Builders of small indexing tables, feeders and belt axes need an AC servo motor that stays stable on a heavy load without a gearbox. Light rotors make such axes ring. The motor bolts to the usual 60 mm servo flange and runs from a separate drive, which also handles stopping and overload. No holding brake is needed.

We make drive components on our own lines. In the house or at regular suppliers we have casting, forging, machining, grinding, presswork, welding, plastics and rubber moulding, heat treatment, coating, winding and electronics assembly. We can pay for tooling if it lowers the price of each motor.

| Need | Target or limit |
|---|---|
| Output | 200 W: 0.64 N m at 3,000 rpm; peak 1.91 N m; up to 5,000 rpm |
| Drive | 200 V, three-phase; 1.6 A rms continuous, 6.9 A crest |
| Load inertia | up to 11 kg cm², at most 30 times the rotor's own |
| Shaft load | 245 N radial at mid-length, 98 N axial either way |
| Bearing life | 15,000 h at those loads, 3,000 rpm |
| Position feedback | 20 bits a turn, serial, 5 V |
| Mounting | 60 mm square flange, pilot 50 h7 x 3, four M4 on a 70 mm circle |
| Shaft | 14 h6, 30 mm long, key 5 x 5 x 22, M5 in the end |
| Length behind mounting face | 105 mm |
| Rigid parts on cable side | within 50 mm of the shaft axis |
| Mass | 1.2 kg |
| Rating condition | 40 °C air, on an aluminium plate 250 x 250 x 6 mm |
| Protection | IP65, except shaft exit and plugs |
| Connection | two leads, 200 mm or longer, plugs of 4.2 mm pitch |
| Pull on power lead | 100 N |
| Volume | 100,000 a year |
| Works cost | 40 euros |

## Design

**A rotor heavy enough for its load**

A load of 11 kg cm² at a ratio of 30 asks for a rotor of at least 0.37 kg cm². A shaft, core and magnets sized for the torque reach only about 0.15. Lengthening them adds about 0.004 per millimetre, so the missing 0.22 would take some 55 mm more. That makes a motor of over 130 mm against the limit of 105, with three times the magnet.

Plain steel at a large radius is cheaper, and the cost target settles it. A disc 47.5 mm across goes on the shaft behind the stator. Its rim alone gives π/2 x 0.00785 g/mm³ x 10 x (23.75⁴ − 20.25⁴) = 18,500 g mm², or 0.185 kg cm². With its web and hub it gives 0.27, and the rotor comes to about 0.415. The rim is hollow at the back, so the rear bearing's clamp nests inside it.

**Torque from 1.6 amperes**

The stator is 53 mm across, 29 mm in the bore and 28 mm long. Eight poles of 2.9 mm neodymium magnets run inside it with a 0.45 mm gap. With 86 turns a tooth and four teeth a phase I expect 0.42 N m per ampere, so 1.6 A gives 0.67 N m. The crest of 6.9 A is 4.9 A rms and would give 2.05 N m; after saturation I estimate 1.95. At 5,000 rpm the back EMF between phases is √3 x 0.42/3 x 524 = 127 V, which leaves room under 200 V.

Twelve teeth and eight poles cog every 15 degrees. The magnets therefore stand in two rows, 7.5 degrees apart. At top speed each 2.1 g magnet pulls outward with about 7 N. That is under 0.1 MPa on a bond good for several, and a glass-fibre wrap holds it again.

**Twelve teeth, wound in the open**

A one-piece stator would be wound through the 2 mm openings between its tooth tips, and the wire nozzle needs an empty lane in every slot. I split the ring into twelve segments and wind each one alone. Neighbouring coils can then come within 0.3 mm of each other. Copper fills 86 x 0.142 = 12.2 mm² of a 20 mm² coil side.

Moulded caps and polyester film insulate each tooth. The coil ends are wrapped on pins, and one ring-shaped board joins all twelve coils. Epoxy then buries the joints and carries heat to the frame. Hot copper loses 3 x 1.6² x 4.4 Ω = 34 W. I estimate the winding at 94 °C on the specified plate, inside class B's 130 °C.

**One casting for flange and frame**

An extruded tube between two end plates would put a joint between the stator and the front bearing. With a 0.45 mm air gap I prefer one die-casting whose stator seat, front bearing seat and rear register are bored in one setting. Aluminium A380 also decides the mass: frame and bracket weigh about 0.25 kg, and in grey iron they would weigh about 0.67 kg and push the motor past 1.2 kg.

The body is a cross in section, so the M4 heads and their driver come straight from behind. The casting needs draft: 0.6 degrees outside, 1.5 degrees in the coil room and 2 degrees in the cored bolt holes.

The frame is heated to 150 °C and shrunk on the stator. It grows 53 x 22e-6 x 130 = 0.15 mm against 0.07 mm of interference, so it drops on freely.

**Holding the shaft against 245 N**

The bearings are a 6202 in front and a 6000 behind, with centres 62 mm apart. The load acts 23 mm ahead of the front centre. The rear bearing carries 245 x 23/62 = 91 N and the front one 336 N. Bending of 5.6 N m on the 15 mm journal gives 17 MPa, or about 50 with the notch of the relief groove; C45 bears some 250 in rotating bending.

Either bearing could be the fixed one. I fix the rear, because the position sensor sits beside it. A steel keeper with three screws at 300 N each clamps its outer ring. The front ring slides under a wave washer of 60 N.

A 98 N push adds to the spring, so the rear bearing sees 158 N of thrust. Its equivalent load is 0.56 x 91 + 1.6 x 158 = 304 N, and (4,550/304)³ million turns is about 18,600 h at 3,000 rpm.

**Reading position on the shaft's tail**

A reflective glass disc, 26 mm across, sits on an aluminium hub. One chip lights and reads it across 1.5 mm, and tolerates 1 to 2 mm. A sensor that shines through the disc would need parts on both sides of it. A moulded housing sets the board 8 mm above the bracket, with brass sleeves under the screws so that plastic creep cannot change the gap. A tin-plated steel cup shields the electronics.

**Sealing the body and anchoring the leads**

The bracket's O-ring is squeezed 25 % and the cover's 23 %. The pad under the power outlet goes from 2 mm to 1.6 mm. A rubber bush grips each lead.

A socket on the motor would cost another sealed joint and a second set of contacts, so both leads are built in. Behind its bush the power lead carries a crimped ferrule, whose 10.2 mm flange cannot pass the 9 mm bore. A pull stops there and does not reach the solder.

**What 100,000 a year pays for**

The stators take 12 x 56 x 100,000 = 67.2 million laminations. A progressive die makes them, and half-sheared dimples lock them into counted stacks. Outlets, cover and insulators are moulded in glass-filled PBT. Shaft, disc and hub are turned, and the shaft's seats are ground in one holding. Bearings, magnets, wire, code disc, chips, screws, plugs and O-rings are bought.

**Building from the rear**

1. Wind the segments, close the ring and solder the board.
2. Shrink on the frame, lead out the wires, screw on the earth tag, fit the seal, pot, and fit the power outlet.
3. Build, balance and magnetise the rotor, then press on the bracket with its bearing.
4. Slide the front bearing into the frame, then the rotor from the rear, since the disc is wider than the stator's bore. A sleeve guides it in the front bearing against the magnets' pull.
5. Fit washer, dust plate and circlip in front. Behind, fit housing, hub and code disc, then board, shield and cover.

The encoder board unplugs and lifts off for service. The winding and power lead are potted for life, and a hub that has been removed needs its disc centred again.

**Verdict on each target**

- Rated output: to be tested; 0.67 N m calculated, less 0.025 for iron and bearing losses, is 1 % over.
- Peak torque: to be tested; the estimate of 1.95 N m leaves only 2 %, and under 1 % after those losses. If it falls short, the stack must be longer.
- 5,000 rpm: to be tested; the voltage allows it.
- Drive: to be tested with the torques, which are calculated at its current limits.
- Load inertia: met, 26.5 times the rotor's.
- Shaft load: strength met, about 50 MPa against 250. An outward pull above 60 N overcomes the spring and shifts the rotor by the rear bearing's play, about 0.1 mm. That stays open: the buyer has yet to be asked whether the axis allows it. A spring above 98 N would stop it, but cuts the rear bearing's life to under 11,000 h, so that bearing would have to be larger.
- Bearing life: 15,000 h met for fatigue by calculation, 18,600 h for the rear bearing, or 16,700 h if the spring gives 67 N; the front one reaches about 65,000 h. The grease's life at 84 °C is still to be worked out.
- Feedback: resolution met, as the chip interpolates to 22 bits; accuracy to be tested. The chip speaks SPI; the controller and RS-485 driver for the lead's data pair aren't in the model yet and must go on the board.
- Mounting and shaft: met, to the given sizes.
- Length: met, 95 mm.
- Cable side: met, 44.8 mm from the axis against 50.
- Mass: met, 0.96 kg planned; the pieces as sized add up to about 1.04 kg.
- Heat at the rating condition: to be tested. A plate of 130 x 120 x 12 mm would bring the winding to about 114 °C.
- IP65: to be tested. The shaft leaves through a narrow gap with no lip seal, so it must not face spray or oil.
- Leads: met, about 250 mm for power and 240 mm for the encoder against 200.
- Lead pull: to be tested; the ferrule is rated at 150 N.
- Volume: not shown yet. Six laminations a stroke makes 11.2 million strokes a year; cycle times for these and for 1.2 million coils must be worked out.
- Cost: not costed; pieces and assembly must be priced against the 40 euros. The steel disc, the one-piece casting, the locked stacks and the built-in leads serve it.

design.py (build123d, millimetres) builds the pieces and their assembly, and ends with product, the parts list, where each made piece names the folder of its shop programs. Its other words: bodies: what moves as one, the first standing still; joins: how the copies of a body hold; joints: a tree, each at 0 in the pose drawn; cables: drawn only; order: each copy with the way it comes from, and how far; show: about six seconds of the product at work; stands: false if it is held, hung or bolted down; mounted: what a wall, door or bench holds; carries: the load of its use; yearly: how many are made in a year; spec: the ratings, loads, sizes and flows of such a product; drives: what moves each axis; tools: tool points with their payload. Part 1 of 2:

FILE: design.py
"""AC servo motor: 60 mm flange, 200 W, high inertia, optical encoder, two leads with plugs, no brake.

The motor's own frame has z along the shaft, from the mounting face to the rear, x toward the cable outlets and y toward the origin label.
A name that ends in _AT is a place along z; _D is a diameter, _R a radius, _T a thickness, and _L, _W, _H are length, width and height.
"""

import functools
import math
from collections import namedtuple

from build123d import *


Screw = namedtuple("Screw", "d length")
Tapping = namedtuple("Tapping", "tapped drilled")
Bearing = namedtuple("Bearing", "bore outside width land")
Circlip = namedtuple("Circlip", "t groove slot lug back hole gap")

# Frame with flange
FLANGE = 60
FLANGE_T = 6.5
FLANGE_R = 3.5
PILOT_D = 50  # h7
PILOT_H = 3
BOLT_CIRCLE = 70  # standard 60 mm servo flange
BOLT_HOLE = 4.5  # for M4
BOLT_DRAFT = 2  # the holes are cored, and widen toward the mounting face
BOLT_SEAT = 7.5  # flat under an ISO 4762 head
FRAME_L = 69.5
ARM = 42  # each arm of the body's cross-shaped section, at the mounting face
ARM_R = 2.5
RECESS_R = 3
ROOT_R = 1.2  # where the recesses run into the flange
DRAFT = 0.6  # the body narrows to the rear
HUB_D = 40.5  # round the front bearing
HUB_PROUD = 0.3  # the hub's end, beyond that bearing
RING_FLOAT = 0.8  # behind the sprung outer ring: a shoulder on the potting mandrel keeps the resin back
WELL_D = 51.8  # room for the front coil ends
WELL_FLOOR = 2.5
WELL_R = 1.2
CORE_DRAFT = 1.5
PASSAGE_D = 53.5  # the stator slides through it
PASSAGE_AT = 48.5
REGISTER_D = 54  # for the bracket's spigot
REGISTER_L = 6
LAND_X = 29  # milled seat of the power outlet
LAND_W = 33
LAND_FROM = 42.5
LAND_R = 4
WINDOW_L = 14  # for the phase wires
WINDOW_W = 5
LEAD_IN = 0.5
TAPER_L = 1  # of the long lead-ins
EDGE_BREAK = 0.3
RELIEF_W = 1  # grooves at shoulders
RELIEF_DEPTH = 0.2

# Fits, on the diameter
PILOT_PLAY = 0.01  # h7
SHAFT_PLAY = 0.006  # h6
SEAT_PLAY = 0.01  # H7 bearing seats
JOURNAL_GRIP = 0.01  # m5 journals
STATOR_GRIP = 0.07  # the frame is shrunk on at 150 C; 0.04 is left at rated load
CORE_GRIP = 0.05  # x6, ground, in the core's punched bore
DISC_GRIP = 0.025  # r6, ground, in the disc's reamed bore
DIMPLE_GRIP = 0.02  # of one lamination's dimple in the next
SPIGOT_PLAY = 0.08  # H8/f8
TAIL_END_PLAY = 0.02
KEY_GRIP = 0.02  # P9
HOUSING_PLAY = 0.1
PEG_PLAY = 0.1
SLEEVE_GRIP = 0.04  # brass sleeves in the encoder's housing
PIN_BITE = 0.08  # the corners of a square pin cut their way into a round hole
BUSH_SQUEEZE = 0.55  # a fifth of a bush's wall
COLLAR_SQUEEZE = 0.2

# Screws
PITCH = {2: 0.4, 2.5: 0.45, 3: 0.5, 5: 0.8}
CLEARANCE = {2: 2.4, 2.5: 2.9, 3: 3.4}
PAN_HEAD = {2: (4, 1.6), 2.5: (5, 2.1), 3: (5.6, 2.4)}  # ISO 7045: diameter and height
CAPTIVE = {2: (4.5, 0.3, 0.5), 2.5: (5, 0.5, 0.6)}  # plain washer's diameter and thickness, spring washer's thickness
DRILL_POINT = 140
CORNER_ALONG = 16.5  # the screws in the arms' corners
CORNER_OUT = 26
BODY_SCREW = Screw(3, 10)
BODY_THREAD = Tapping(9, 10.5)
COVER_SCREW = Screw(2.5, 18)
CLAMP_SCREW = Screw(2.5, 12)
CLAMP_SCREW_X = 26.5
CLAMP_FAR_SCREW_Y = -10.5
OUTLET_SCREW = Screw(2, 14)
OUTLET_REAR_SCREW = Screw(2, 12)
OUTLET_THREAD = Tapping(3.6, 4.3)
EARTH_SCREW = Screw(2.5, 5)
KEEPER_SCREW = Screw(2.5, 8)
BUTTON_HEAD = (4.7, 1.4)  # ISO 7380 M2.5
ENCODER_SCREW = Screw(2, 14)
HUB_SCREW = Screw(3, 8)

# Bearings
FRONT_BEARING = Bearing(15, 35, 11, 21.4)  # 6202, sealed, clearance C3
REAR_BEARING = Bearing(10, 26, 8, 15.1)  # 6000, sealed, clearance C3
FRONT_CLIP = Circlip(t=1.5, groove=37, slot=1.6, lug=5.4, back=3.4, hole=2.5, gap=6.8)  # DIN 472 35 x 1.5
FRONT_CLIP_AT = -1.5
PLATE_D = 34.7  # dust plate
PLATE_BORE = 15.8
PLATE_T = 0.8
WAVES = 3
WAVE_D = 34.6
WAVE_BORE = 29
WAVE_T = 0.4
WAVE_H = 1.7  # as fitted, where it gives 60 N
WAVE_FREE = 3.2
PLATE_AT = FRONT_CLIP_AT + FRONT_CLIP.t
WAVE_AT = PLATE_AT + PLATE_T
FRONT_BEARING_AT = WAVE_AT + WAVE_H
HUB_END = FRONT_BEARING_AT + FRONT_BEARING.width + HUB_PROUD
KEEPER_D = 39  # clamps the rear outer ring against the bracket's lip
KEEPER_BORE = 22.5
KEEPER_T = 1.5
KEEPER_CIRCLE = 33
KEEPER_NIP = 0.15  # the ring stands out of its seat by more than its width's tolerance

# Rear bracket
BRACKET_T = 4.5
BRACKET_END = FRAME_L + BRACKET_T
BRACKET_DRAFT = 2
BRACKET_CORE_DRAFT = 5
BRACKET_WELL_R = 1
EAR_T = 2  # under the body screws
NOTCH_R = 3.2
SPIGOT_L = 4.5
SPIGOT_BORE = 49.5
O_RING_D = 52
O_RING_T = 1
O_GROOVE_D = 52.5
O_GROOVE_W = 1.5
O_GROOVE_AT = -2.7
BOSS_D = 31  # round the rear bearing
BOSS_FRONT = REAR_BEARING.width - KEEPER_NIP - BRACKET_T
LOBE_R = 2.6  # round the keeper's screws
LIP_D = 29  # the encoder's pilot
LIP_T = 1.3
LIP_BORE = 21
REAR_BEARING_AT = BRACKET_END - REAR_BEARING.width

# Stator: 12 teeth
TEETH = 12
STATOR_D = 53
STATOR_BORE = 29
STACK_AT = 19.5
LAMINATION_T = 0.5
LAMINATIONS = 56
STACK = LAMINATIONS * LAMINATION_T
STACK_END = STACK_AT + STACK
TOOTH_W = 4
TOOTH_TIP = 14.9  # the back of the tip, from the axis
TOOTH_TIP_W = 5.6
TOOTH_NECK = 15.7
YOKE = 23.7
YOKE_R = 0.4
RIB_OUT = 25.5  # the rib and groove that locate each segment on the next
RIB_R = 0.45
RIB_PLAY = 0.02
DIMPLE_D = 1  # half-sheared: each lamination locks into the next
DIMPLE_H = 0.3
STATOR_DIMPLES = [(19.7, 0), (24.6, 0)]
LINER_T = 0.25  # film in the slots
LINER_R = 0.25
LINER_LAP = 1.2  # over the foot of each insulator
LINER_PLAY = 0.05  # at each end
GUIDE_DRAFT = 0.5
BRIDGE_R = 0.8
BRIDGE_T = LINER_LAP + BRIDGE_R
BRIDGE_WINDOW_L = 3
BRIDGE_WINDOW_W = 2
INNER_GUIDE_W = 7.8
INNER_GUIDE_H = 4.4
OUTER_GUIDE_W = 12
OUTER_GUIDE_H = 5.8
OUTER_GUIDE_R = 25.6
WIRE_SLOT_W = 1.8
WIRE_SLOT_H = 1.8
GATE_MARK = 0.1  # on the outer guide
GATE_POCKET_W = 3  # the gate's vestige lies sunk in it, clear of the frame's wall
GATE_POCKET_DEPTH = 0.5
GATE_X = OUTER_GUIDE_R - GATE_POCKET_DEPTH
WIRE_D = 0.425
COIL_GAP = 0.15  # from a coil to the middle of the slot
COIL_BUILD = 3.5  # at the yoke
COIL_PIN_W = 0.5  # square: two in each rear insulator take the coil's ends
COIL_PIN_D = COIL_PIN_W * math.sqrt(2)
COIL_PIN_X = 24.45
COIL_PIN_Y = 2.3
COIL_PIN_FOOT = 1.5  # above the core
COIL_PIN_PROUD = 0.7
COIL_PIN_HOLE = 0.9
WRAP_TURNS = 3
RESIN_BORE = 29.4
RESIN_END = 57.5  # covers board, joints and terminals
RING_BOARD_D = 52
RING_BOARD_BORE = 30.6
RING_BOARD_T = 1.2
RING_BOARD_AT = STACK_END + OUTER_GUIDE_H
TERMINAL_X = 17  # phase terminals: crimped on their wires, and soldered in the board
TERMINAL_PITCH = 4.5
TERMINAL_D = 2.2
TERMINAL_L = 4  # from the pin
TERMINAL_PIN = 1
TERMINAL_HOLE = 1.2
CONDUCTOR_D = 1.2  # 0.75 mm2, stranded
WINDOW_AT = RING_BOARD_AT + RING_BOARD_T + TERMINAL_D / 2  # the phase wires run straight out

# Rotor: 8 poles
POLES = 8
CORE_D = 22
CORE_BORE = 16
NIB_W = 0.8  # between the magnets
NIB_H = 0.5
NIB_R = 0.25
TAB_W = 1.9  # in the shaft's groove
TAB_H = 0.8
TAB_GROOVE_W = 2
TAB_GROOVE_H = 1
TAB_FLOOR = CORE_BORE / 2 - TAB_GROOVE_H
ROTOR_DIMPLE_R = 9.6
ROTOR_DIMPLES = 4
ROW_OFFSET = 7.5  # degrees between the two rows of magnets
MAGNET_T = 2.9
MAGNET_EDGE = 1.15
MAGNET_ARC = 40
MAGNET_GAP = 0.2  # between the rows
MAGNET_L = (STACK - MAGNET_GAP) / 2
BOND = 0.02
WRAP_T = 0.15  # leaves an air gap of 0.45
DISC_D = 47.5  # inertia disc: it brings the rotor to 0.42 kg cm2
DISC_L = 10
DISC_HUB_D = 20
DISC_HUB_L = 5
DISC_BORE = 12
DISC_RECESS_D = 40.5
DISC_RECESS_H = 6.3
DISC_ROOT_R = 0.8
DISC_AT = RESIN_END + 1
DISC_SHOULDER = DISC_AT - DISC_HUB_L
# Each rotor is balanced to G2.5 with half a key, by drilling the shaft's collar and the disc.
# Angle and depth differ from rotor to rotor; the holes drawn offset the tab's groove
BALANCE_D = 3
COLLAR_BALANCE_AT = 16.3
COLLAR_BALANCE_DEPTH = 1.4
DISC_BALANCE_R = 15
DISC_BALANCE_DEPTH = 0.4

# Shaft
SHAFT_D = 14  # h6
SHAFT_OUT = 30
JOURNAL_FROM = -1.5
JOURNAL_END = BRACKET_END - 0.2  # short of the inner ring's face, so that the hub clamps the ring
COLLAR_D = 19
COLLAR_CHAMFER = 0.8  # clears the core's dimples
CORE_SEAT_END = STACK_END + 1.5
SPACER_D = 14
TAIL_END_D = 8
SHAFT_END = 77.2
KEY_W = 5  # DIN 6885 form A
KEY_L = 22
KEY_AT = -18
KEYWAY_DEPTH = 3
END_HOLE = 5  # M5
END_THREAD = Tapping(10, 12)
TAIL_THREAD = Tapping(7.5, 9)

# Encoder: one chip lights the code disc and reads its reflection
CODE_DISC_D = 26
CODE_DISC_BORE = 9
CODE_DISC_T = 1
CENTRING = 0.1  # a side: room to centre the disc's track on the axis of rotation
ENCODER_HUB_D = 13
HUB_SOCKET_L = 3.5
HUB_SEAT = 5  # of the centre screw
HUB_WELL_D = 6.5
HUB_L = 6.2
HOUSING_D = 34.6
HOUSING_BORE = 31.2
HOUSING_H = 8
HOUSING_FLOOR = 0.9
HOUSING_HOLE = 14.4
ENCODER_SCREW_Y = 19
EAR_D = 6
EAR_R = 1.2
SLEEVE_D = 3.5  # brass in each ear, so that the screws clamp metal
PEG_D = 1.5
PEG_H = 0.9
PEG_R = 15.2  # two pegs locate the board, one way round only
PEG_ANGLES = (135, 305)
PEG_BOSS_D = 3
DOWEL = (-16.1, 0)  # a third peg clocks the housing on the bracket
DOWEL_H = 1.5
DOWEL_HOLE_H = 2
TRACK_R = 10.5  # code track and detector
DETECTOR_W = 5
DETECTOR_T = 0.9
DETECTOR_GAP = 1.5  # it reads from 1 to 2, and 0.4 off its track
ENCODER_BOARD_D = 35
ENCODER_BOARD_T = 1
BOARD_HOLE = 2.2  # close fit for M2
ENCODER_BOARD_AT = BRACKET_END + HOUSING_H
BOARD_TOP = ENCODER_BOARD_AT + ENCODER_BOARD_T
CODE_DISC_AT = ENCODER_BOARD_AT - DETECTOR_T - DETECTOR_GAP - CODE_DISC_T
SOCKET_L = 4.05  # JST GH, 5 ways
SOCKET_W = 9.5
SOCKET_H = 4.25
SOCKET_PITCH = 1.25
SOCKET_DEPTH = 3.2
SOCKET_MOUTH = 13.6  # the plug stands out of the shield's notch
BOARD_PLUG_L = 5.7
BOARD_PLUG_W = 7.5
BOARD_PLUG_H = 2.8
SHIELD_D = 31
SHIELD_H = 7.5
SHIELD_T = 0.5
SHIELD_R = 1.2
SHIELD_NOTCH_W = 8.5
SHIELD_NOTCH_H = 5

# Cover and encoder outlet
COVER_RING_D = 46  # O-ring under the cover
COVER_RING_T = 1.5
COVER_GROOVE_R = 23.9  # the middle of its groove in the bracket
COVER_GROOVE_W = 2
COVER_GROOVE_H = 1.15  # squeezes the cord by 23 %
SKIRT_T = 1.8  # the cover's round inner wall, which presses on the O-ring
COVER_AT = BRACKET_END
COVER_H = 14
COVER_WALL = 1.8
COVER_R = 1.2
INSIDE_R = 0.6  # in the mouldings' corners
COVER_NOTCH_H = 1.7
COVER_SIDE = 23.3  # the wall behind the outlet
COLUMN_R = 2.9  # round the cover's screws
DOME_D = 39  # over the encoder
DOME_H = 7
DOME_SLOPE = 20
DOME_R = 4
LEDGE_H = 3.4
NECK_W = 13
NECK_FOOT_X = 38.7
NECK_TOP_X = 40.2
NECK_SLOT = 6.6
NECK_SLOT_X = 29.3
ENCODER_LEAD_AT = 80
ENCODER_BUSH_D = 8
ENCODER_BUSH_L = 7.5
ENCODER_BUSH_LIP_D = 9.6
CLAMP_AT = COVER_AT + LEDGE_H
CLAMP_FOOT = 1
FOOT_D = 4.8
CLAMP_BAR_W = 5.4
CLAMP_BAR_T = 2.6
CLAMP_BAR_END = 3.2  # beyond each screw
CLAMP_BAR_R = 1.5
CLAMP_HOOD = [(39.4, 0), (40.7, CLAMP_FOOT), (40.6, 4.6), (37.8, 6.9), (32, 9.2), (23.5, 9.6)]  # its back, as x and z
CLAMP_ROOM = [(29, 7.2), (31.4, 7.2), (36.7, 5.1), (39, 3.2), (42, 3)]  # its roof inside
MOULD_DRAFT = 1
SHUT_OFF = 4  # the lean of an opening's sides, where the mould's halves shut on each other

# Power outlet, x along the motor from its middle, z from its foot
OUTLET_AT = 57.5
OUTLET_L = 21
OUTLET_W = 32
OUTLET_H = 8.6
OUTLET_R = 2
OUTLET_EDGE_R = 0.6
OUTLET_WALL = 2
OUTLET_FRONT_SCREW_X = -5.5
OUTLET_REAR_SCREW_X = 7.5
OUTLET_SCREW_Y = 13
OUTLET_REAR_SEAT = 6.6
RIDGE_W = 15
RIDGE = [(-10.3, 14.2), (-6, 14), (9.5, 8.3)]  # its crest, as x and z
RIDGE_ROOM_W = 11.6
OUTLET_ROOM_W = 18.4
OUTLET_FOOT_R = 2  # round each screw: the feet stand on the frame and limit the seal's squeeze
SPOUT_W = 11.2
SPOUT_L = 3.5
GUSSET_W = 6
GUSSET_FOOT = 10
POWER_LEAD_H = 5.6
POWER_BUSH_D = 9
POWER_BUSH_L = 5.5
POWER_BUSH_LIP_D = 10.2
OUTER_LIP = 1.3
INNER_LIP = 0.9
FERRULE_L = 3  # crimped on the power lead: its flange, wider than the spout's bore, takes a pull on the lead
FERRULE_T = 0.5
SLEEVE_STUB = 1  # of the lead's sleeve behind the ferrule
EARTH_X = 1  # earth screw
EARTH_Y = 9.5
EARTH_BAY_W = 5.8
TAG_TURN = -63
TAG_D = 4.8
TAG_T = 0.5
TAG_W = 2.6  # its crimp barrel
TAG_NECK = 4.3  # from the screw to the barrel
TAG_BARREL = 3.5
TAG_RISE = 30
SEAL_T = 2
SEAL_GAP = 1.6  # as squeezed, by 20 %
SEAL_PLAY = 0.2  # round feet, earth screw and tag
COLLAR_L = 2  # the seal's collar plugs the window round the phase wires, and dams the resin
OUTLET_FOOT = LAND_X + SEAL_GAP

# Leads, plugs and labels
POWER_LEAD_D = 7
POWER_SHRINK_D = 6
ENCODER_LEAD_D = 5.5
ENCODER_SHRINK_D = 4.8
POWER_WIRE_D = 1.7
SIGNAL_WIRE_D = 0.8
PLUG_PITCH = 4.2  # Mini-Universal Mate-N-Lok pattern
PLUG_WALL = 0.7
PLUG_L = 25
PLUG_BLOCK = 16
PLUG_H = 2 * (PLUG_PITCH + PLUG_WALL)
PLUG_RIM = 0.4  # round the wire end
PLUG_RIM_L = 1
SILO = 3.7
SILO_KEY = 0.7
CAVITY_D = 3.2
CAVITY_L = 8
PIN_D = 2.4
PIN_TIP_D = 1.3
PIN_FROM = 4
PIN_TO = 23
LATCH_W = 5.5
LATCH_TIP_W = 3
LATCH_T = 1.2
LATCH_H = 3.2
LATCH_FROM = 7
MARKER_D = 3.3
MARKER_L = 6.5
LABEL_L = 34
LABEL_W = 15
LABEL_T = 0.1
LABEL_R = 0.5
LABEL_AT = 38.5
LABEL_TURNS = (90, 180)  # the origin label, and the rating label
AXIS_H = FLANGE / 2

UP = (Align.CENTER, Align.CENTER, Align.MIN)
DOWN = (Align.CENTER, Align.CENTER, Align.MAX)
QUARTERS = (0, 90, 180, 270)


def tan(degrees):
    return math.tan(math.radians(degrees))


def polar(radius, degrees):
    return radius * math.cos(math.radians(degrees)), radius * math.sin(math.radians(degrees))


def turned(point, degrees):
    return tuple(Vector(*point).rotate(Axis.Z, degrees))[:2]


def upright(points):
    """A face in the XZ plane: a half section to revolve, or a side view to extrude."""
    return Face(Wire.make_polygon([(x, 0, z) for x, z in points]))


def corners(shape, *points):
    """The vertices of a sketch that lie at these points."""
    return [v for v in shape.vertices() if any((Vector(v) - Vector(*p)).length < 0.01 for p in points)]


BODY_SCREWS = [turned((CORNER_ALONG, CORNER_OUT), a) for a in QUARTERS]
COVER_SCREWS = [turned((-CORNER_ALONG, CORNER_OUT), a) for a in QUARTERS[:-1]]  # a clamp screw holds the fourth arm
CLAMP_SCREWS = [(CLAMP_SCREW_X, CORNER_ALONG), (CLAMP_SCREW_X, CLAMP_FAR_SCREW_Y)]
EARTH = (EARTH_X, EARTH_Y)
ENCODER_SCREWS = [(0, ENCODER_SCREW_Y), (0, -ENCODER_SCREW_Y)]
OUTLET_SCREWS = [(x, side * OUTLET_SCREW_Y) for x in (OUTLET_FRONT_SCREW_X, OUTLET_REAR_SCREW_X) for side in (1, -1)]
KEEPER_SCREWS = [polar(KEEPER_CIRCLE / 2, a) for a in (0, 120, 240)]
PIN_PAIR = [(COIL_PIN_X, side * COIL_PIN_Y) for side in (-1, 1)]
COIL_PINS = [turned(pin, 360 / TEETH * k) for k in range(TEETH) for pin in PIN_PAIR]
TERMINALS = [(TERMINAL_X, k * TERMINAL_PITCH) for k in (-1, 0, 1)]  # U, V, W
PEGS = [polar(PEG_R, a) for a in PEG_ANGLES]


def outlet_plane(x):
    """The power outlet's frame at x from the motor's axis."""
    return Plane((x, 0, OUTLET_AT), x_dir=(0, 0, 1), z_dir=(1, 0, 0))


def tapped_hole(d, tapped, drilled):
    """A blind tapped hole that runs down from z = 0."""
    core = (d - PITCH[d]) / 2
    with BuildPart() as hole:
        revolve(upright([(0, 0), (d / 2, 0), (d / 2, -tapped), (core, -tapped), (core, -drilled), (0, -drilled - core / tan(DRILL_POINT / 2))]), Axis.Z)
    return hole.part


def drilled_hole(d, depth):
    """A blind hole that runs down from z = 0."""
    with BuildPart() as hole:
        revolve(upright([(0, 0), (d / 2, 0), (d / 2, -depth), (0, -depth - d / 2 / tan(DRILL_POINT / 2))]), Axis.Z)
    return hole.part


def cored_hole(d, length):
    """A moulded hole that rises from z = 0 and widens with its pin's draft."""
    with BuildPart() as hole:
        Cone(d / 2, d / 2 + length * tan(DRAFT), length, align=UP)
    return hole.part


def cross(z, inset=0.0, proud=0.0):
    """The body's section at z behind the mounting face."""
    less = z * tan(DRAFT) + inset
    across, arm = FLANGE - 2 * less + 2 * proud, ARM - 2 * less
    with BuildSketch() as section:
        Rectangle(across, arm)
        Rectangle(arm, across)
        fillet(section.vertices().group_by(lambda v: round(Vector(v).length, 3))[0], RECESS_R + less)
        if less < ARM_R:
            fillet(section.vertices().group_by(lambda v: round(Vector(v).length, 3))[-1], ARM_R - less)
    return section.sketch


def corner_notches(centres, radius=NOTCH_R):
    """Room round screws that stand in corners, open to the outside."""
    with BuildSketch() as notches:
        for x, y in centres:
            with Locations((x + math.copysign(2 * NOTCH_R - radius, x), y + math.copysign(2 * NOTCH_R - radius, y))):
                RectangleRounded(4 * NOTCH_R, 4 * NOTCH_R, radius)
    return notches.sketch


# ---------------------------------------------------------------- housing


@functools.cache
def frame_skin():
    """Flange and body, as the die forms their outside."""
    with BuildPart() as skin:
        extrude(cross(0, proud=0.05), amount=FRAME_L + 1)
        draft(skin.faces().filter_by(Plane.XY, reverse=True), Plane.XY, DRAFT)
        Box(2 * FLANGE, 2 * FLANGE, FLANGE_T, align=UP)
        fillet(skin.faces().filter_by(Plane.XY).sort_by(Axis.Z)[1].inner_wires()[0].edges(), ROOT_R)
        with Locations((0, 0, FLANGE_T)), PolarLocations(BOLT_CIRCLE / 2, 4, 45):
            Cylinder(BOLT_SEAT / 2, ROOT_R, align=UP, mode=Mode.SUBTRACT)
        with BuildSketch():
            RectangleRounded(FLANGE, FLANGE, FLANGE_R)
        extrude(amount=FRAME_L + 1, taper=DRAFT, mode=Mode.INTERSECT)
    return skin.part


def coil_well():
    """The cast ring of room between the front bearing's hub and the wall."""
    wall = lambda z: WELL_D / 2 - (STACK_AT - z) * tan(CORE_DRAFT)
    hub = lambda z: HUB_D / 2 + (HUB_END - z) * tan(CORE_DRAFT)
    rounded = [(hub(HUB_END), HUB_END), (hub(WELL_FLOOR), WELL_FLOOR), (wall(WELL_FLOOR), WELL_FLOOR)]
    with BuildPart() as well:
        with BuildSketch(Plane.XZ) as section:
            Polygon((0, HUB_END), *rounded, (wall(STACK_AT), STACK_AT), (0, STACK_AT), align=None)
            fillet(corners(section, *rounded), WELL_R)
        revolve(axis=Axis.Z)
    return well.part


def bolt_holes(stock=0.0):
    """The four cored mounting holes, from their heads' seats through the mounting face and its stock."""
    length = FLANGE_T + stock
    with BuildPart() as holes:
        with Locations((0, 0, FLANGE_T)), PolarLocations(BOLT_CIRCLE / 2, 4, 45):
            Cone(BOLT_HOLE / 2 + length * tan(BOLT_DRAFT), BOLT_HOLE / 2, length, align=DOWN)
    return holes.part


FRONT_SEAT_R = (FRONT_BEARING.outside + SEAT_PLAY) / 2
STATOR_SEAT_R = (STATOR_D - STATOR_GRIP) / 2
FRONT_SEAT = [(FRONT_SEAT_R + LEAD_IN, -PILOT_H), (FRONT_SEAT_R, LEAD_IN - PILOT_H), (FRONT_SEAT_R, HUB_END)]  # bored through with the stator's seat
PILOT_R = (PILOT_D - PILOT_PLAY) / 2
FRAME_BORE = [  # from the rear face to the stator's shoulder
    (REGISTER_D / 2 + EDGE_BREAK, FRAME_L), (REGISTER_D / 2, FRAME_L - TAPER_L),
    (REGISTER_D / 2, FRAME_L - REGISTER_L), (PASSAGE_D / 2, FRAME_L - REGISTER_L - LEAD_IN),
    (PASSAGE_D / 2, PASSAGE_AT + TAPER_L), (STATOR_SEAT_R, PASSAGE_AT), (STATOR_SEAT_R, STACK_AT),
]


@functools.cache
def make_frame():
    with BuildPart() as frame:
        add(frame_skin())
        split(bisect_by=Plane.XY.offset(FRAME_L), keep=Keep.BOTTOM)
        chamfer(frame.faces().sort_by(Axis.Z)[0].edges(), EDGE_BREAK)
        Cylinder(PILOT_R, PILOT_H, align=DOWN)
        chamfer(frame.edges().sort_by(Axis.Z)[0], EDGE_BREAK)
        # coil room, stator seat and register
        add(coil_well(), mode=Mode.SUBTRACT)
        revolve(upright([(0, FRAME_L), *FRAME_BORE, (0, STACK_AT)]), Axis.Z, mode=Mode.SUBTRACT)
        with Locations((0, 0, STACK_AT)):
            Cylinder(STATOR_SEAT_R + RELIEF_DEPTH, RELIEF_W, align=UP, mode=Mode.SUBTRACT)
        # front bearing seat and circlip groove
        revolve(upright([(0, -PILOT_H), *FRONT_SEAT, (0, HUB_END)]), Axis.Z, mode=Mode.SUBTRACT)
        with Locations((0, 0, FRONT_CLIP_AT)):
            Cylinder(FRONT_CLIP.groove / 2, FRONT_CLIP.slot, align=UP, mode=Mode.SUBTRACT)
        add(bolt_holes(), mode=Mode.SUBTRACT)
        with Locations(*[(x, y, FRAME_L) for x, y in BODY_SCREWS]):
            add(tapped_hole(BODY_SCREW.d, *BODY_THREAD), mode=Mode.SUBTRACT)
        # seat of the power outlet, with the wires' window and the earth screw's hole
        land = outlet_plane(LAND_X)
        with BuildSketch(land):
            with Locations((LAND_FROM - OUTLET_AT, 0)):
                RectangleRounded(FRAME_L, LAND_W, LAND_R, align=(Align.MIN, Align.CENTER))
        extrude(amount=2, mode=Mode.SUBTRACT)
        with BuildSketch(land):
            with Locations((WINDOW_AT - OUTLET_AT, 0)):
                SlotOverall(WINDOW_L, WINDOW_W, rotation=90)
            with Locations(EARTH):
                Circle(EARTH_SCREW.d / 2)
        extrude(amount=-6, mode=Mode.SUBTRACT)
        with Locations(land), Locations(*OUTLET_SCREWS):
            add(tapped_hole(OUTLET_SCREW.d, *OUTLET_THREAD), mode=Mode.SUBTRACT)
    return frame.part


SPIGOT_R = (REGISTER_D - SPIGOT_PLAY) / 2
REAR_SEAT_R = (REAR_BEARING.outside + SEAT_PLAY) / 2
BRACKET_SEAT = [(REAR_SEAT_R + LEAD_IN, -BOSS_FRONT), (REAR_SEAT_R, LEAD_IN - BOSS_FRONT), (REAR_SEAT_R, BRACKET_T),
                (LIP_BORE / 2, BRACKET_T), (LIP_BORE / 2, BRACKET_T + LIP_T)]


def bracket_well(stock=0.0):
    """The cast room inside the bracket's spigot, round the bearing's boss and its three lobes."""
    depth = SPIGOT_L + stock
    with BuildPart() as well:
        Cone(SPIGOT_BORE / 2, SPIGOT_BORE / 2 - depth * tan(BRACKET_CORE_DRAFT), depth, align=DOWN)
        with BuildSketch(Plane.XY.offset(-BOSS_FRONT - stock)) as boss:
            Circle(BOSS_D / 2)
            with Locations(*KEEPER_SCREWS):
                Circle(LOBE_R)
            fillet([v for v in boss.vertices() if abs(Vector(v).length - BOSS_D / 2) < 0.01], LOBE_R)
        extrude(amount=BOSS_FRONT + stock, taper=-BRACKET_CORE_DRAFT, mode=Mode.SUBTRACT)
        fillet(well.faces().filter_by(Plane.XY).sort_by(Axis.Z)[-1].edges(), BRACKET_WELL_R)
    return well.part


@functools.cache
def make_rear_bracket():
    with BuildPart() as bracket:
        extrude(cross(FRAME_L), amount=BRACKET_T, taper=BRACKET_DRAFT)
        extrude(Plane.XY.offset(EAR_T) * corner_notches(BODY_SCREWS), amount=BRACKET_T, mode=Mode.SUBTRACT)
        # spigot with its O-ring groove, bearing boss and encoder pilot
        spigot = [(SPIGOT_R, 0), (SPIGOT_R, LEAD_IN - SPIGOT_L), (SPIGOT_R - LEAD_IN, -SPIGOT_L)]
        revolve(upright([(0, 0), *spigot, (0, -SPIGOT_L)]), Axis.Z)
        add(bracket_well(), mode=Mode.SUBTRACT)
        with BuildSketch(Plane.XY.offset(O_GROOVE_AT)):
            Circle(REGISTER_D / 2)
            Circle(O_GROOVE_D / 2, mode=Mode.SUBTRACT)
        extrude(amount=O_GROOVE_W, mode=Mode.SUBTRACT)
        with Locations((0, 0, BRACKET_T)):
            Cylinder(LIP_D / 2, LIP_T, align=UP)
        chamfer(bracket.edges().sort_by(Axis.Z)[-1], EDGE_BREAK)
        # bearing seat, the keeper's tapped holes and the encoder's clocking hole
        revolve(upright([(0, -BOSS_FRONT), *BRACKET_SEAT, (0, BRACKET_T + LIP_T)]), Axis.Z, mode=Mode.SUBTRACT)
        with Locations(*[(x, y, BRACKET_T) for x, y in KEEPER_SCREWS]):
            Cylinder(KEEPER_SCREW.d / 2, BRACKET_T + BOSS_FRONT, align=DOWN, mode=Mode.SUBTRACT)
        with Locations((*DOWEL, BRACKET_T)):
            add(drilled_hole(PEG_D + PEG_PLAY, DOWEL_HOLE_H), mode=Mode.SUBTRACT)
        with Locations((0, 0, BRACKET_T - COVER_GROOVE_H)):  # for the cover's O-ring
            add(ring(2 * COVER_GROOVE_R + COVER_GROOVE_W, 2 * COVER_GROOVE_R - COVER_GROOVE_W, COVER_GROOVE_H), mode=Mode.SUBTRACT)
        for d, places in ((CLEARANCE[BODY_SCREW.d], BODY_SCREWS), (COVER_SCREW.d, COVER_SCREWS + CLAMP_SCREWS), (ENCODER_SCREW.d, ENCODER_SCREWS)):
            with Locations(*places):
                Cylinder(d / 2, BRACKET_T, align=UP, mode=Mode.SUBTRACT)
    return bracket.part


def ring(outside, bore, length):
    with BuildPart() as part:
        with BuildSketch():
            Circle(outside / 2)
            Circle(bore / 2, mode=Mode.SUBTRACT)
        extrude(amount=length)
    return part.part


def make_dust_plate():
    return ring(PLATE_D, PLATE_BORE, PLATE_T)


def make_bearing_keeper():
    with BuildPart() as keeper:
        add(ring(KEEPER_D, KEEPER_BORE, KEEPER_T))
        with Locations(*KEEPER_SCREWS):
            Hole(CLEARANCE[KEEPER_SCREW.d] / 2)
    return keeper.part


def make_label():
    with BuildPart() as label:
        with BuildSketch():
            RectangleRounded(LABEL_L, LABEL_W, LABEL_R)
        extrude(amount=LABEL_T)
    return label.part


# ---------------------------------------------------------------- stator

HALF_SLOT = 180 / TEETH
COIL_IN = TOOTH_NECK + LINER_T
COIL_OUT = YOKE - LINER_T
COIL_CORE = TOOTH_W / 2 + LINER_T
LINER_L = STACK + 2 * (LINER_LAP - LINER_PLAY)
WIRE_SLOT_FLOOR = OUTER_GUIDE_H - WIRE_SLOT_H
COIL_PIN_TOP = OUTER_GUIDE_H + RING_BOARD_T + COIL_PIN_PROUD


@functools.cache
def make_stator_lamination():
    slot = [(0, TOOTH_TIP_W / 2), (TOOTH_TIP, TOOTH_TIP_W / 2), (TOOTH_NECK, TOOTH_W / 2), (YOKE, TOOTH_W / 2), (YOKE, YOKE), (0, YOKE)]
    with BuildPart() as lamination:
        with BuildSketch() as flat:
            Circle(STATOR_D / 2)
            Circle(STATOR_BORE / 2, mode=Mode.SUBTRACT)
            Polygon((0, 0), polar(STATOR_D, -HALF_SLOT), polar(STATOR_D, HALF_SLOT), align=None, mode=Mode.INTERSECT)
            Polygon(*slot, align=None, mode=Mode.SUBTRACT)
            Polygon(*[(x, -y) for x, y in reversed(slot)], align=None, mode=Mode.SUBTRACT)
            fillet(corners(flat, (YOKE, TOOTH_W / 2), (YOKE, -TOOTH_W / 2)), YOKE_R)
            with Locations(polar(RIB_OUT, HALF_SLOT)):
                Circle(RIB_R)
            with Locations(polar(RIB_OUT, -HALF_SLOT)):
                Circle(RIB_R + RIB_PLAY, mode=Mode.SUBTRACT)
        extrude(amount=LAMINATION_T)
        with Locations(*STATOR_DIMPLES):
            Cylinder(DIMPLE_D / 2, LAMINATION_T + DIMPLE_H, align=UP)
            Cylinder((DIMPLE_D - DIMPLE_GRIP) / 2, DIMPLE_H, align=UP, mode=Mode.SUBTRACT)
    return lamination.part


def liner_section():
    """A channel of film against tooth tip, tooth and yoke, on the +y side of the tooth."""
    side, inner, outer = TOOTH_W / 2, INNER_GUIDE_W / 2, OUTER_GUIDE_W / 2
    outside, inside = [(TOOTH_NECK, side), (YOKE, side)], [(COIL_OUT, COIL_CORE), (COIL_IN, COIL_CORE)]
    with BuildSketch() as section:
        Polygon(*outside, (YOKE, outer), (COIL_OUT, outer), *inside, (COIL_IN, inner), (TOOTH_NECK, inner), align=None)
        fillet(corners(section, *outside), LINER_R + LINER_T)
        fillet(corners(section, *inside), LINER_R)
    return section.sketch


@functools.cache
def make_slot_liner():
    with BuildPart() as liner:
        extrude(liner_section(), amount=LINER_L / 2, both=True)
    return liner.part


def guide_plans(step=0.0, mark=0.0):
    """The insulator's inner and outer guide in plan; step sets their faces back from the coil."""
    with BuildSketch() as inner:
        with Locations((TOOTH_TIP, 0)):
            Rectangle(COIL_IN - step - TOOTH_TIP, INNER_GUIDE_W, align=(Align.MIN, Align.CENTER))
    with BuildSketch() as outer:
        with Locations((COIL_OUT + step, 0)):
            Rectangle(STATOR_D, OUTER_GUIDE_W, align=(Align.MIN, Align.CENTER))
        Circle(OUTER_GUIDE_R + mark, mode=Mode.INTERSECT)
    return inner.sketch, outer.sketch


@functools.cache
def make_tooth_insulator():
    """An end cap for one tooth. Its foot is set back by the liners' thickness, so that they lap over it."""
    middle, span = (COIL_IN + COIL_OUT) / 2, YOKE - TOOTH_NECK
    with BuildPart() as insulator:
        with BuildSketch():
            add(guide_plans(LINER_T))
            with Locations((middle, 0)):
                Rectangle(span, TOOTH_W)
        extrude(amount=LINER_LAP)
        with BuildSketch(Plane.YZ.offset(TOOTH_NECK)):
            with Locations((0, LINER_LAP)):
                SlotOverall(2 * COIL_CORE, 2 * BRIDGE_R)
                Rectangle(2 * COIL_CORE, BRIDGE_R, align=(Align.CENTER, Align.MAX), mode=Mode.SUBTRACT)
        extrude(amount=span)
        for plan, height in zip(guide_plans(), (INNER_GUIDE_H, OUTER_GUIDE_H)):
            extrude(Plane.XY.offset(LINER_LAP) * plan, amount=height - LINER_LAP, taper=GUIDE_DRAFT)
        with Locations(*[(x, y, WIRE_SLOT_FLOOR) for x, y in PIN_PAIR]):  # a slot and a seat for each pin
            Box(2 * WIRE_SLOT_W, WIRE_SLOT_W, WIRE_SLOT_H, align=UP, mode=Mode.SUBTRACT)
            Cylinder((COIL_PIN_D - PIN_BITE) / 2, WIRE_SLOT_FLOOR - COIL_PIN_FOOT, align=DOWN, mode=Mode.SUBTRACT)
        with BuildSketch(Plane.XY.offset(LINER_LAP)):  # pocket for the gate
            with Locations((GATE_X, 0)):
                Rectangle(2 * GATE_POCKET_DEPTH, GATE_POCKET_W, align=(Align.MIN, Align.CENTER))
        extrude(amount=OUTER_GUIDE_H, taper=-GUIDE_DRAFT, mode=Mode.SUBTRACT)
        with Locations(STATOR_DIMPLES[1]):
            Cylinder((DIMPLE_D + PEG_PLAY) / 2, DIMPLE_H + PEG_PLAY, align=UP, mode=Mode.SUBTRACT)
        with BuildSketch():  # lets the resin reach the tooth
            with Locations((middle, 0)):
                RectangleRounded(BRIDGE_WINDOW_L, BRIDGE_WINDOW_W, BRIDGE_R / 2)
        extrude(amount=BRIDGE_T, mode=Mode.SUBTRACT)
    return insulator.part


@functools.cache
def coil_body():
    """The winding's outside: it builds up more layers toward the yoke, where the slot is wider."""
    with BuildPart() as body:
        for x, layers in ((COIL_IN, COIL_IN * tan(HALF_SLOT) - COIL_GAP - COIL_CORE), (COIL_OUT, COIL_BUILD)):
            with BuildSketch(Plane.YZ.offset(x)):
                with Locations((0, STACK / 2)):
                    RectangleRounded(2 * (COIL_CORE + layers), STACK + 2 * (BRIDGE_T + layers), BRIDGE_R + layers)
        loft(ruled=True)
    return body.part


@functools.cache
def make_coil():
    """Its two ends are wrapped round their pins."""
    wrap_h = WRAP_TURNS * WIRE_D
    with BuildPart() as coil:
        add(coil_body())
        with Locations(*[(x, y, STACK + WIRE_SLOT_FLOOR) for x, y in PIN_PAIR]):
            Cylinder(COIL_PIN_D / 2 + WIRE_D, wrap_h, align=UP)
            with Locations((0, 0, WIRE_D)):
                Cylinder(WIRE_D / 2, COIL_PIN_X - COIL_OUT + WIRE_D, rotation=(0, -90, 0), align=UP)
            Cylinder(COIL_PIN_D / 2, wrap_h, align=UP, mode=Mode.SUBTRACT)
        with BuildSketch(Plane.YZ):
            with Locations((0, STACK / 2)):
                RectangleRounded(2 * COIL_CORE, STACK + 2 * BRIDGE_T, BRIDGE_R)
        extrude(amount=YOKE, mode=Mode.SUBTRACT)
    return coil.part


@functools.cache
def make_coil_pin():
    with BuildPart() as pin:
        Box(COIL_PIN_W, COIL_PIN_W, COIL_PIN_TOP - COIL_PIN_FOOT, align=UP)
        chamfer(pin.edges().filter_by(Axis.Z, reverse=True), COIL_PIN_W / 3)
    return pin.part


def tooth_end(pins):
    """What stands on one end of a tooth, from the stack's end face at z = 0."""
    with BuildPart() as wound:
        with Locations((0, 0, -STACK)):
            add(coil_body())
        for plan, height in zip(guide_plans(mark=GATE_MARK), (INNER_GUIDE_H, OUTER_GUIDE_H)):
            extrude(plan, amount=height)
        if pins:
            with Locations(*PIN_PAIR):
                Cylinder(COIL_PIN_D / 2, COIL_PIN_TOP, align=UP)
    return wound.part


def make_front_resin():
    """Epoxy from the front coil ends to the frame's wall and the floor of its well. The bearing's seat runs on into it."""
    with BuildPart() as cast:
        add(coil_well())
        Cylinder(RESIN_BORE / 2, STACK_AT, align=UP, mode=Mode.SUBTRACT)
        Cylinder(FRONT_SEAT_R, FRONT_SHOULDER + RING_FLOAT, align=UP, mode=Mode.SUBTRACT)
        with Locations(Location((0, 0, STACK_AT), (180, 0, 0))), PolarLocations(0, TEETH):
            add(tooth_end(pins=False), mode=Mode.SUBTRACT)
    return cast.part


def make_rear_resin():
    """Epoxy round the rear coil ends, the board, the terminals and their wires, out to the frame's wall."""
    wall = [(STATOR_SEAT_R, STACK_END), (STATOR_SEAT_R, PASSAGE_AT), (PASSAGE_D / 2, PASSAGE_AT + TAPER_L), (PASSAGE_D / 2, RESIN_END)]
    with BuildPart() as cast:
        revolve(upright([(RESIN_BORE / 2, STACK_END), *wall, (RESIN_BORE / 2, RESIN_END)]), Axis.Z)
        with Locations((0, 0, STACK_END)), PolarLocations(0, TEETH):
            add(tooth_end(pins=True), mode=Mode.SUBTRACT)
        with Locations((0, 0, RING_BOARD_AT)):
            add(ring(RING_BOARD_D, RING_BOARD_BORE, RING_BOARD_T), mode=Mode.SUBTRACT)
        with Locations(*[(x, y, WINDOW_AT) for x, y in TERMINALS]):
            Box(TERMINAL_D, TERMINAL_D, TERMINAL_D, mode=Mode.SUBTRACT)
            Box(TERMINAL_L, TERMINAL_D, TERMINAL_D, align=(Align.MIN, Align.CENTER, Align.CENTER), mode=Mode.SUBTRACT)
            Cylinder(POWER_WIRE_D / 2, LAND_X - TERMINAL_X, rotation=(0, 90, 0), align=UP, mode=Mode.SUBTRACT)
    return cast.part


def make_connection_board():
    with BuildPart() as board:
        add(ring(RING_BOARD_D, RING_BOARD_BORE, RING_BOARD_T))
        with Locations(*COIL_PINS):
            Hole(COIL_PIN_HOLE / 2)
        with Locations(*TERMINALS):
            Hole(TERMINAL_HOLE / 2)
    return board.part


@functools.cache
def make_phase_terminal():
    """A crimp barrel along x, with its solder pin turned down."""
    with BuildPart() as terminal:
        with BuildSketch(Plane.YZ.offset(-TERMINAL_PIN)):
            RectangleRounded(TERMINAL_D, TERMINAL_D, TERMINAL_D / 3)
        extrude(amount=TERMINAL_PIN + TERMINAL_L)
        Cylinder(TERMINAL_PIN / 2, TERMINAL_D / 2 + RING_BOARD_T, align=DOWN)
        with BuildSketch(Plane.YZ.offset(TERMINAL_PIN)):
            Circle(CONDUCTOR_D / 2)
        extrude(amount=TERMINAL_L, mode=Mode.SUBTRACT)
    return terminal.part


# ---------------------------------------------------------------- rotor

FRONT_SHOULDER = FRONT_BEARING_AT + FRONT_BEARING.width
SHAFT_SEATS = [SHAFT_D - SHAFT_PLAY, FRONT_BEARING.bore + JOURNAL_GRIP, CORE_BORE + CORE_GRIP, DISC_BORE + DISC_GRIP, REAR_BEARING.bore + JOURNAL_GRIP,
               TAIL_END_D - TAIL_END_PLAY]  # ground in one holding, from the output end to the tail


def shaft_halves(stock=0.0):
    """The shaft's outline from each end to its collar, with grinding stock on every seat."""
    out, front, core, disc, rear, tail = (d / 2 + stock for d in SHAFT_SEATS)
    collar, edge, lead = COLLAR_D / 2, EDGE_BREAK, LEAD_IN
    front_half = [(out - lead - stock, -SHAFT_OUT), (out, lead + stock - SHAFT_OUT), (out, JOURNAL_FROM - TAPER_L), (front, JOURNAL_FROM), (front, FRONT_SHOULDER),
                  (collar - edge, FRONT_SHOULDER), (collar, FRONT_SHOULDER + edge)]
    rear_half = [(tail - edge - stock, SHAFT_END), (tail, SHAFT_END - edge - stock), (tail, JOURNAL_END),
                 (rear - edge - stock, JOURNAL_END), (rear, JOURNAL_END - edge - stock), (rear, REAR_BEARING_AT),
                 (disc - edge / 2 - stock, REAR_BEARING_AT), (disc, REAR_BEARING_AT - lead * (1 + 2 * stock / edge)), (disc, DISC_SHOULDER),
                 (SPACER_D / 2, DISC_SHOULDER), (SPACER_D / 2, CORE_SEAT_END),
                 (core - lead - stock, CORE_SEAT_END), (core, CORE_SEAT_END - TAPER_L * (1 + stock / lead)), (core, STACK_AT),
                 (collar - COLLAR_CHAMFER, STACK_AT), (collar, STACK_AT - COLLAR_CHAMFER)]
    return front_half, rear_half


SHAFT_RELIEFS = [(FRONT_BEARING.bore, FRONT_SHOULDER - RELIEF_W), (CORE_BORE, STACK_AT), (DISC_BORE, DISC_SHOULDER), (REAR_BEARING.bore, REAR_BEARING_AT),
                 (TAIL_END_D, JOURNAL_END)]  # seat and start


@functools.cache
def make_shaft():
    front_half, rear_half = shaft_halves()
    with BuildPart() as shaft:
        revolve(upright([(0, -SHAFT_OUT), *front_half, *reversed(rear_half), (0, SHAFT_END)]), Axis.Z)
        for seat, z in SHAFT_RELIEFS:
            with Locations((0, 0, z)):
                add(ring(COLLAR_D + 1, seat - 2 * RELIEF_DEPTH, RELIEF_W), mode=Mode.SUBTRACT)
        with BuildSketch(Plane.YZ.offset(SHAFT_D / 2 - KEYWAY_DEPTH)):
            with Locations((0, KEY_AT)):
                SlotOverall(KEY_L, KEY_W - KEY_GRIP, rotation=90)
        extrude(amount=KEY_W, mode=Mode.SUBTRACT)
        with BuildSketch(Plane.YZ.offset(TAB_FLOOR)):  # clocks the rotor core
            with Locations((0, (STACK_AT + CORE_SEAT_END) / 2)):
                SlotCenterToCenter(CORE_SEAT_END - STACK_AT, TAB_GROOVE_W, rotation=90)
        extrude(amount=KEY_W, mode=Mode.SUBTRACT)
        with Locations(Location((0, 0, -SHAFT_OUT), (180, 0, 0))):
            add(tapped_hole(END_HOLE, *END_THREAD), mode=Mode.SUBTRACT)
        with Locations((0, 0, SHAFT_END)):
            add(tapped_hole(HUB_SCREW.d, *TAIL_THREAD), mode=Mode.SUBTRACT)
        with Locations(Location((-COLLAR_D / 2, 0, COLLAR_BALANCE_AT), (0, -90, 0))):
            add(drilled_hole(BALANCE_D, COLLAR_BALANCE_DEPTH), mode=Mode.SUBTRACT)
    return shaft.part


def make_key():
    with BuildPart() as key:
        with BuildSketch(Plane.YZ):
            SlotOverall(KEY_L, KEY_W, rotation=90)
        extrude(amount=KEY_W)
        chamfer(key.faces().filter_by(Plane.YZ).edges(), EDGE_BREAK)
    return key.part


@functools.cache
def make_rotor_lamination():
    """The nibs stand half the rows' offset from the tab, so that the front row's pack is the rear one turned over."""
    with BuildPart() as lamination:
        with BuildSketch() as flat:
            Circle(CORE_D / 2)
            with PolarLocations(CORE_D / 2, POLES, ROW_OFFSET / 2):
                RectangleRounded(2 * NIB_H, NIB_W, NIB_R)
            Circle(CORE_BORE / 2, mode=Mode.SUBTRACT)
            with Locations((CORE_BORE / 2, 0)):
                RectangleRounded(2 * TAB_H, TAB_W, NIB_R)
        extrude(amount=LAMINATION_T)
        with PolarLocations(ROTOR_DIMPLE_R, ROTOR_DIMPLES, magnet_angle(1, 0)):  # under the poles' middles, where the flux is least
            Cylinder(DIMPLE_D / 2, LAMINATION_T + DIMPLE_H, align=UP)
            Cylinder((DIMPLE_D - DIMPLE_GRIP) / 2, DIMPLE_H, align=UP, mode=Mode.SUBTRACT)
    return lamination.part


def magnet_angle(row, k):
    return (k + 0.5) * 360 / POLES + (row - 0.5) * ROW_OFFSET


def magnet_section():
    foot, half = CORE_D / 2 + BOND, MAGNET_ARC / 2
    with BuildSketch() as section:
        with BuildLine():
            Line(polar(foot, -half), polar(foot + MAGNET_EDGE, -half))
            ThreePointArc(polar(foot + MAGNET_EDGE, -half), (CORE_D / 2 + MAGNET_T, 0), polar(foot + MAGNET_EDGE, half))
            Line(polar(foot + MAGNET_EDGE, half), polar(foot, half))
            ThreePointArc(polar(foot, half), (foot, 0), polar(foot, -half))
        make_face()
    return section.sketch


@functools.cache
def make_magnet():
    with BuildPart() as magnet:
        extrude(magnet_section(), amount=MAGNET_L, dir=(0, 0, 1))
    return magnet.part

def make_magnet_wrap():
    """Glass fibre over the magnets' crowns; its resin fills the valleys between them."""
    with BuildPart() as wrap:
        for row in (0, 1):
            with BuildSketch(Plane.XY.offset(row * STACK / 2)):
                Circle(CORE_D / 2 + MAGNET_T + WRAP_T)
                Circle(CORE_D / 2 + MAGNET_EDGE - WRAP_T, mode=Mode.SUBTRACT)
                with PolarLocations(0, POLES, magnet_angle(row, 0)):
                    add(magnet_section(), mode=Mode.SUBTRACT)
            extrude(amount=STACK / 2)
    return wrap.part


DISC_WEB = DISC_L - DISC_RECESS_H


def make_inertia_disc():
    with BuildPart() as disc:
        with BuildSketch(Plane.XZ) as section:
            bore, hub, recess, rim = DISC_BORE / 2, DISC_HUB_D / 2, DISC_RECESS_D / 2, DISC_D / 2
            roots = [(hub, 0), (recess, DISC_WEB)]
            edges = [(bore, -DISC_HUB_L), (hub, -DISC_HUB_L), (rim, 0), (rim, DISC_L), (recess, DISC_L), (bore, DISC_WEB)]
            Polygon(*edges[:2], roots[0], *edges[2:5], roots[1], edges[5], align=None)
            chamfer(corners(section, *edges), EDGE_BREAK)
            fillet(corners(section, *roots), DISC_ROOT_R)
        revolve(axis=Axis.Z)
        with Locations(Location((-DISC_BALANCE_R, 0, 0), (180, 0, 0))):
            add(drilled_hole(BALANCE_D, DISC_BALANCE_DEPTH), mode=Mode.SUBTRACT)
    return disc.part


def bearing_ring(outside, bore, width, broken, edge=EDGE_BREAK):
    with BuildPart() as part:
        add(ring(outside, bore, width))
        chamfer(part.edges().filter_by(GeomType.CIRCLE).filter_by(lambda e: abs(2 * e.radius - broken) < 0.01), edge)
    return part.part


def inner_ring(bore, outside, width, land):
    return bearing_ring(land, bore, width, bore)


def outer_ring(bore, outside, width, land):
    """With balls and seals, which lie a little inside its faces."""
    with BuildPart() as part:
        add(bearing_ring(outside, land + 0.2, width, outside))
        with Locations((0, 0, 0), (0, 0, width)):
            Cylinder((outside - (land - bore)) / 2, 0.6, mode=Mode.SUBTRACT)
    return part.part


def make_front_inner_ring():
    return inner_ring(*FRONT_BEARING)


def make_front_outer_ring():
    return outer_ring(*FRONT_BEARING)


def make_rear_inner_ring():
    return inner_ring(*REAR_BEARING)


def make_rear_outer_ring():
    return outer_ring(*REAR_BEARING)


def make_wave_washer():
    wave = (WAVE_H - WAVE_T) / 2
    rim = lambda d: Edge.make_spline([(*polar(d / 2, a), wave + polar(wave, WAVES * a)[0]) for a in range(0, 360, 10)], periodic=True)
    with BuildPart() as washer:
        extrude(Face.make_surface_from_curves(rim(WAVE_BORE), rim(WAVE_D)), amount=WAVE_T, dir=(0, 0, 1))
    return washer.part


def circlip(t, groove, slot, lug, back, hole, gap):
    outer = groove / 2
    reach, across = outer - lug + hole, gap / 2 + hole
    turn = math.asin(across / reach)
    with BuildPart() as clip:
        with BuildSketch() as flat:
            Circle(outer + back)
            with Locations((0, -0.2 * back)):
                Circle(outer - 0.8 * back, mode=Mode.SUBTRACT)
            with Locations(Rot(0, 0, math.degrees(turn))), Locations((-gap / 4, -outer)):
                Rectangle(2 * hole + gap / 2, 2 * lug)
            mirror(about=Plane.YZ)
            Circle(outer, mode=Mode.INTERSECT)
            Rectangle(gap, 2 * outer, align=(Align.CENTER, Align.MAX), mode=Mode.SUBTRACT)
            fillet(flat.vertices(), 0.2 * back)
            with Locations(*[(side * across, -reach * math.cos(turn)) for side in (-1, 1)]):
                Circle(hole / 2, mode=Mode.SUBTRACT)
        extrude(amount=t)
    return clip.part


def make_front_circlip():
    return circlip(*FRONT_CLIP)


def make_o_ring():
    with BuildPart() as seal:
        Torus((O_GROOVE_D + REGISTER_D) / 4, O_RING_T / 2)  # stretched into its groove
    return seal.part


def make_cover_o_ring():
    with BuildPart() as seal:
        Torus((COVER_RING_D + COVER_RING_T) / 2, COVER_RING_T / 2)
    return seal.part


# ---------------------------------------------------------------- encoder

HUB_SHOULDER = CODE_DISC_AT - BRACKET_END
HUB_PILOT_R = CODE_DISC_BORE / 2 - CENTRING
HOUSING_ROOM_AT = LIP_T + HOUSING_FLOOR


def make_encoder_hub():
    rim, socket, edge = ENCODER_HUB_D / 2, TAIL_END_D / 2, EDGE_BREAK
    outside = [(rim - edge, 0), (rim, edge), (rim, HUB_SHOULDER), (HUB_PILOT_R, HUB_SHOULDER), (HUB_PILOT_R, HUB_L - edge), (HUB_PILOT_R - edge, HUB_L)]
    with BuildPart() as hub:
        revolve(upright([(0, HUB_SOCKET_L), (socket, HUB_SOCKET_L), (socket, edge), (socket + edge, 0), *outside, (0, HUB_L)]), Axis.Z)
        with Locations((0, 0, HUB_L)):
            CounterBoreHole(CLEARANCE[HUB_SCREW.d] / 2, HUB_WELL_D / 2, HUB_L - HUB_SEAT)
    return hub.part


def make_code_disc():
    return bearing_ring(CODE_DISC_D, CODE_DISC_BORE, CODE_DISC_T, broken=CODE_DISC_BORE)


def eared(d):
    """A disc with an ear for each of the two encoder screws."""
    with BuildSketch() as plan:
        Circle(d / 2)
        SlotCenterToCenter(2 * ENCODER_SCREW_Y, EAR_D, rotation=90)
        fillet([v for v in plan.vertices() if abs(Vector(v).length - d / 2) < 0.01 and abs(abs(v.X) - EAR_D / 2) < 0.01], EAR_R)
    return plan.sketch


@functools.cache
def make_encoder_housing():
    pilot, depth, bore = (LIP_D + HOUSING_PLAY) / 2, LIP_T + HOUSING_PLAY, HOUSING_BORE / 2
    with BuildPart() as housing:
        extrude(eared(HOUSING_D), amount=HOUSING_H, taper=GUIDE_DRAFT)
        revolve(upright([(0, 0), (pilot + EDGE_BREAK, 0), (pilot, EDGE_BREAK), (pilot, depth), (0, depth)]), Axis.Z, mode=Mode.SUBTRACT)
        with BuildPart(Plane.XY.offset(HOUSING_ROOM_AT), mode=Mode.SUBTRACT) as room:
            Cone(bore, bore + HOUSING_H * tan(MOULD_DRAFT), HOUSING_H, align=UP)
            fillet(room.edges().sort_by(Axis.Z)[0], INSIDE_R)
        rise = HOUSING_H - HOUSING_ROOM_AT
        with Locations(*[(x, y, HOUSING_H) for x, y in PEGS]):
            Cone(PEG_BOSS_D / 2 + rise * tan(MOULD_DRAFT), PEG_BOSS_D / 2, rise, align=DOWN)
            Cylinder(PEG_D / 2, PEG_H, align=UP)
        with Locations(DOWEL):
            Cylinder(PEG_D / 2, DOWEL_H, align=DOWN)
        ends = housing.edges().filter_by(GeomType.CIRCLE).group_by(Axis.Z)
        chamfer(ends[0] + ends[-1], EDGE_BREAK)
        Cylinder(HOUSING_HOLE / 2, HOUSING_H, align=UP, mode=Mode.SUBTRACT)
        with Locations(*ENCODER_SCREWS):
            Cylinder((SLEEVE_D - SLEEVE_GRIP) / 2, HOUSING_H, align=UP, mode=Mode.SUBTRACT)
    return housing.part


def make_encoder_sleeve():
    return bearing_ring(SLEEVE_D, BOARD_HOLE, HOUSING_H, broken=SLEEVE_D, edge=EDGE_BREAK / 2)


def make_detector():
    with BuildPart() as chip:
        Box(DETECTOR_W, DETECTOR_W, DETECTOR_T, align=DOWN)
    return chip.part


def make_encoder_board():
    with BuildPart() as board:
        extrude(eared(ENCODER_BOARD_D), amount=ENCODER_BOARD_T)
        with Locations(*ENCODER_SCREWS):
            Hole(BOARD_HOLE / 2)
        with Locations(*PEGS):
            Hole((PEG_D + PEG_PLAY) / 2)
    return board.part


def make_encoder_socket():
    with BuildPart() as socket:
        Box(SOCKET_L, SOCKET_W, SOCKET_H, align=(Align.MAX, Align.CENTER, Align.MIN))
        with Locations((0, 0, SOCKET_H / 2)):
            Box(2 * SOCKET_DEPTH, BOARD_PLUG_W, BOARD_PLUG_H, mode=Mode.SUBTRACT)
            with Locations((0, 0, BOARD_PLUG_H / 2)):  # keyway
                Box(2 * SOCKET_DEPTH, 1, 0.4, mode=Mode.SUBTRACT)
    return socket.part


def make_board_plug():
    with BuildPart() as plug:
        with Locations((BOARD_PLUG_L / 2 - SOCKET_DEPTH, 0, 0)):
            Box(BOARD_PLUG_L, BOARD_PLUG_W, BOARD_PLUG_H)
            with Locations((0, 0, BOARD_PLUG_H / 2)):  # key
                Box(BOARD_PLUG_L, 0.9, 0.3)
    return plug.part


def shield_form(side, flange_r):
    """All that lies under the shield's inside (side 0) or outside (side 1), out to flange_r."""
    d, height, t = SHIELD_D, SHIELD_H, SHIELD_T
    wall, top, foot = d / 2 - t * (1 - side), height - t * (1 - side), t * side
    with BuildPart() as form:
        with BuildSketch(Plane.XZ) as section:
            Polygon((0, -height), (flange_r, -height), (flange_r, foot), (wall, foot), (wall, top), (0, top), align=None)
            fillet(corners(section, (wall, top)), SHIELD_R + t * side)
            fillet(corners(section, (wall, foot)), SHIELD_R + t * (1 - side))
        revolve(axis=Axis.Z)
    return form.part


def make_shield():
    with BuildPart() as shield:
        add(shield_form(1, STATOR_D / 2))
        add(shield_form(0, STATOR_D / 2), mode=Mode.SUBTRACT)
        extrude(eared(ENCODER_BOARD_D), amount=SHIELD_H, mode=Mode.INTERSECT)
        with Locations((SOCKET_MOUTH - SOCKET_L, 0, 0)):  # for the plug
            Box(SHIELD_D, SHIELD_NOTCH_W, 2 * SHIELD_NOTCH_H, align=(Align.MIN, Align.CENTER, Align.CENTER), mode=Mode.SUBTRACT)
        with Locations(*ENCODER_SCREWS):
            Hole(CLEARANCE[ENCODER_SCREW.d] / 2)
    return shield.part


# ---------------------------------------------------------------- cover and outlets

BUSH_H = ENCODER_LEAD_AT - COVER_AT
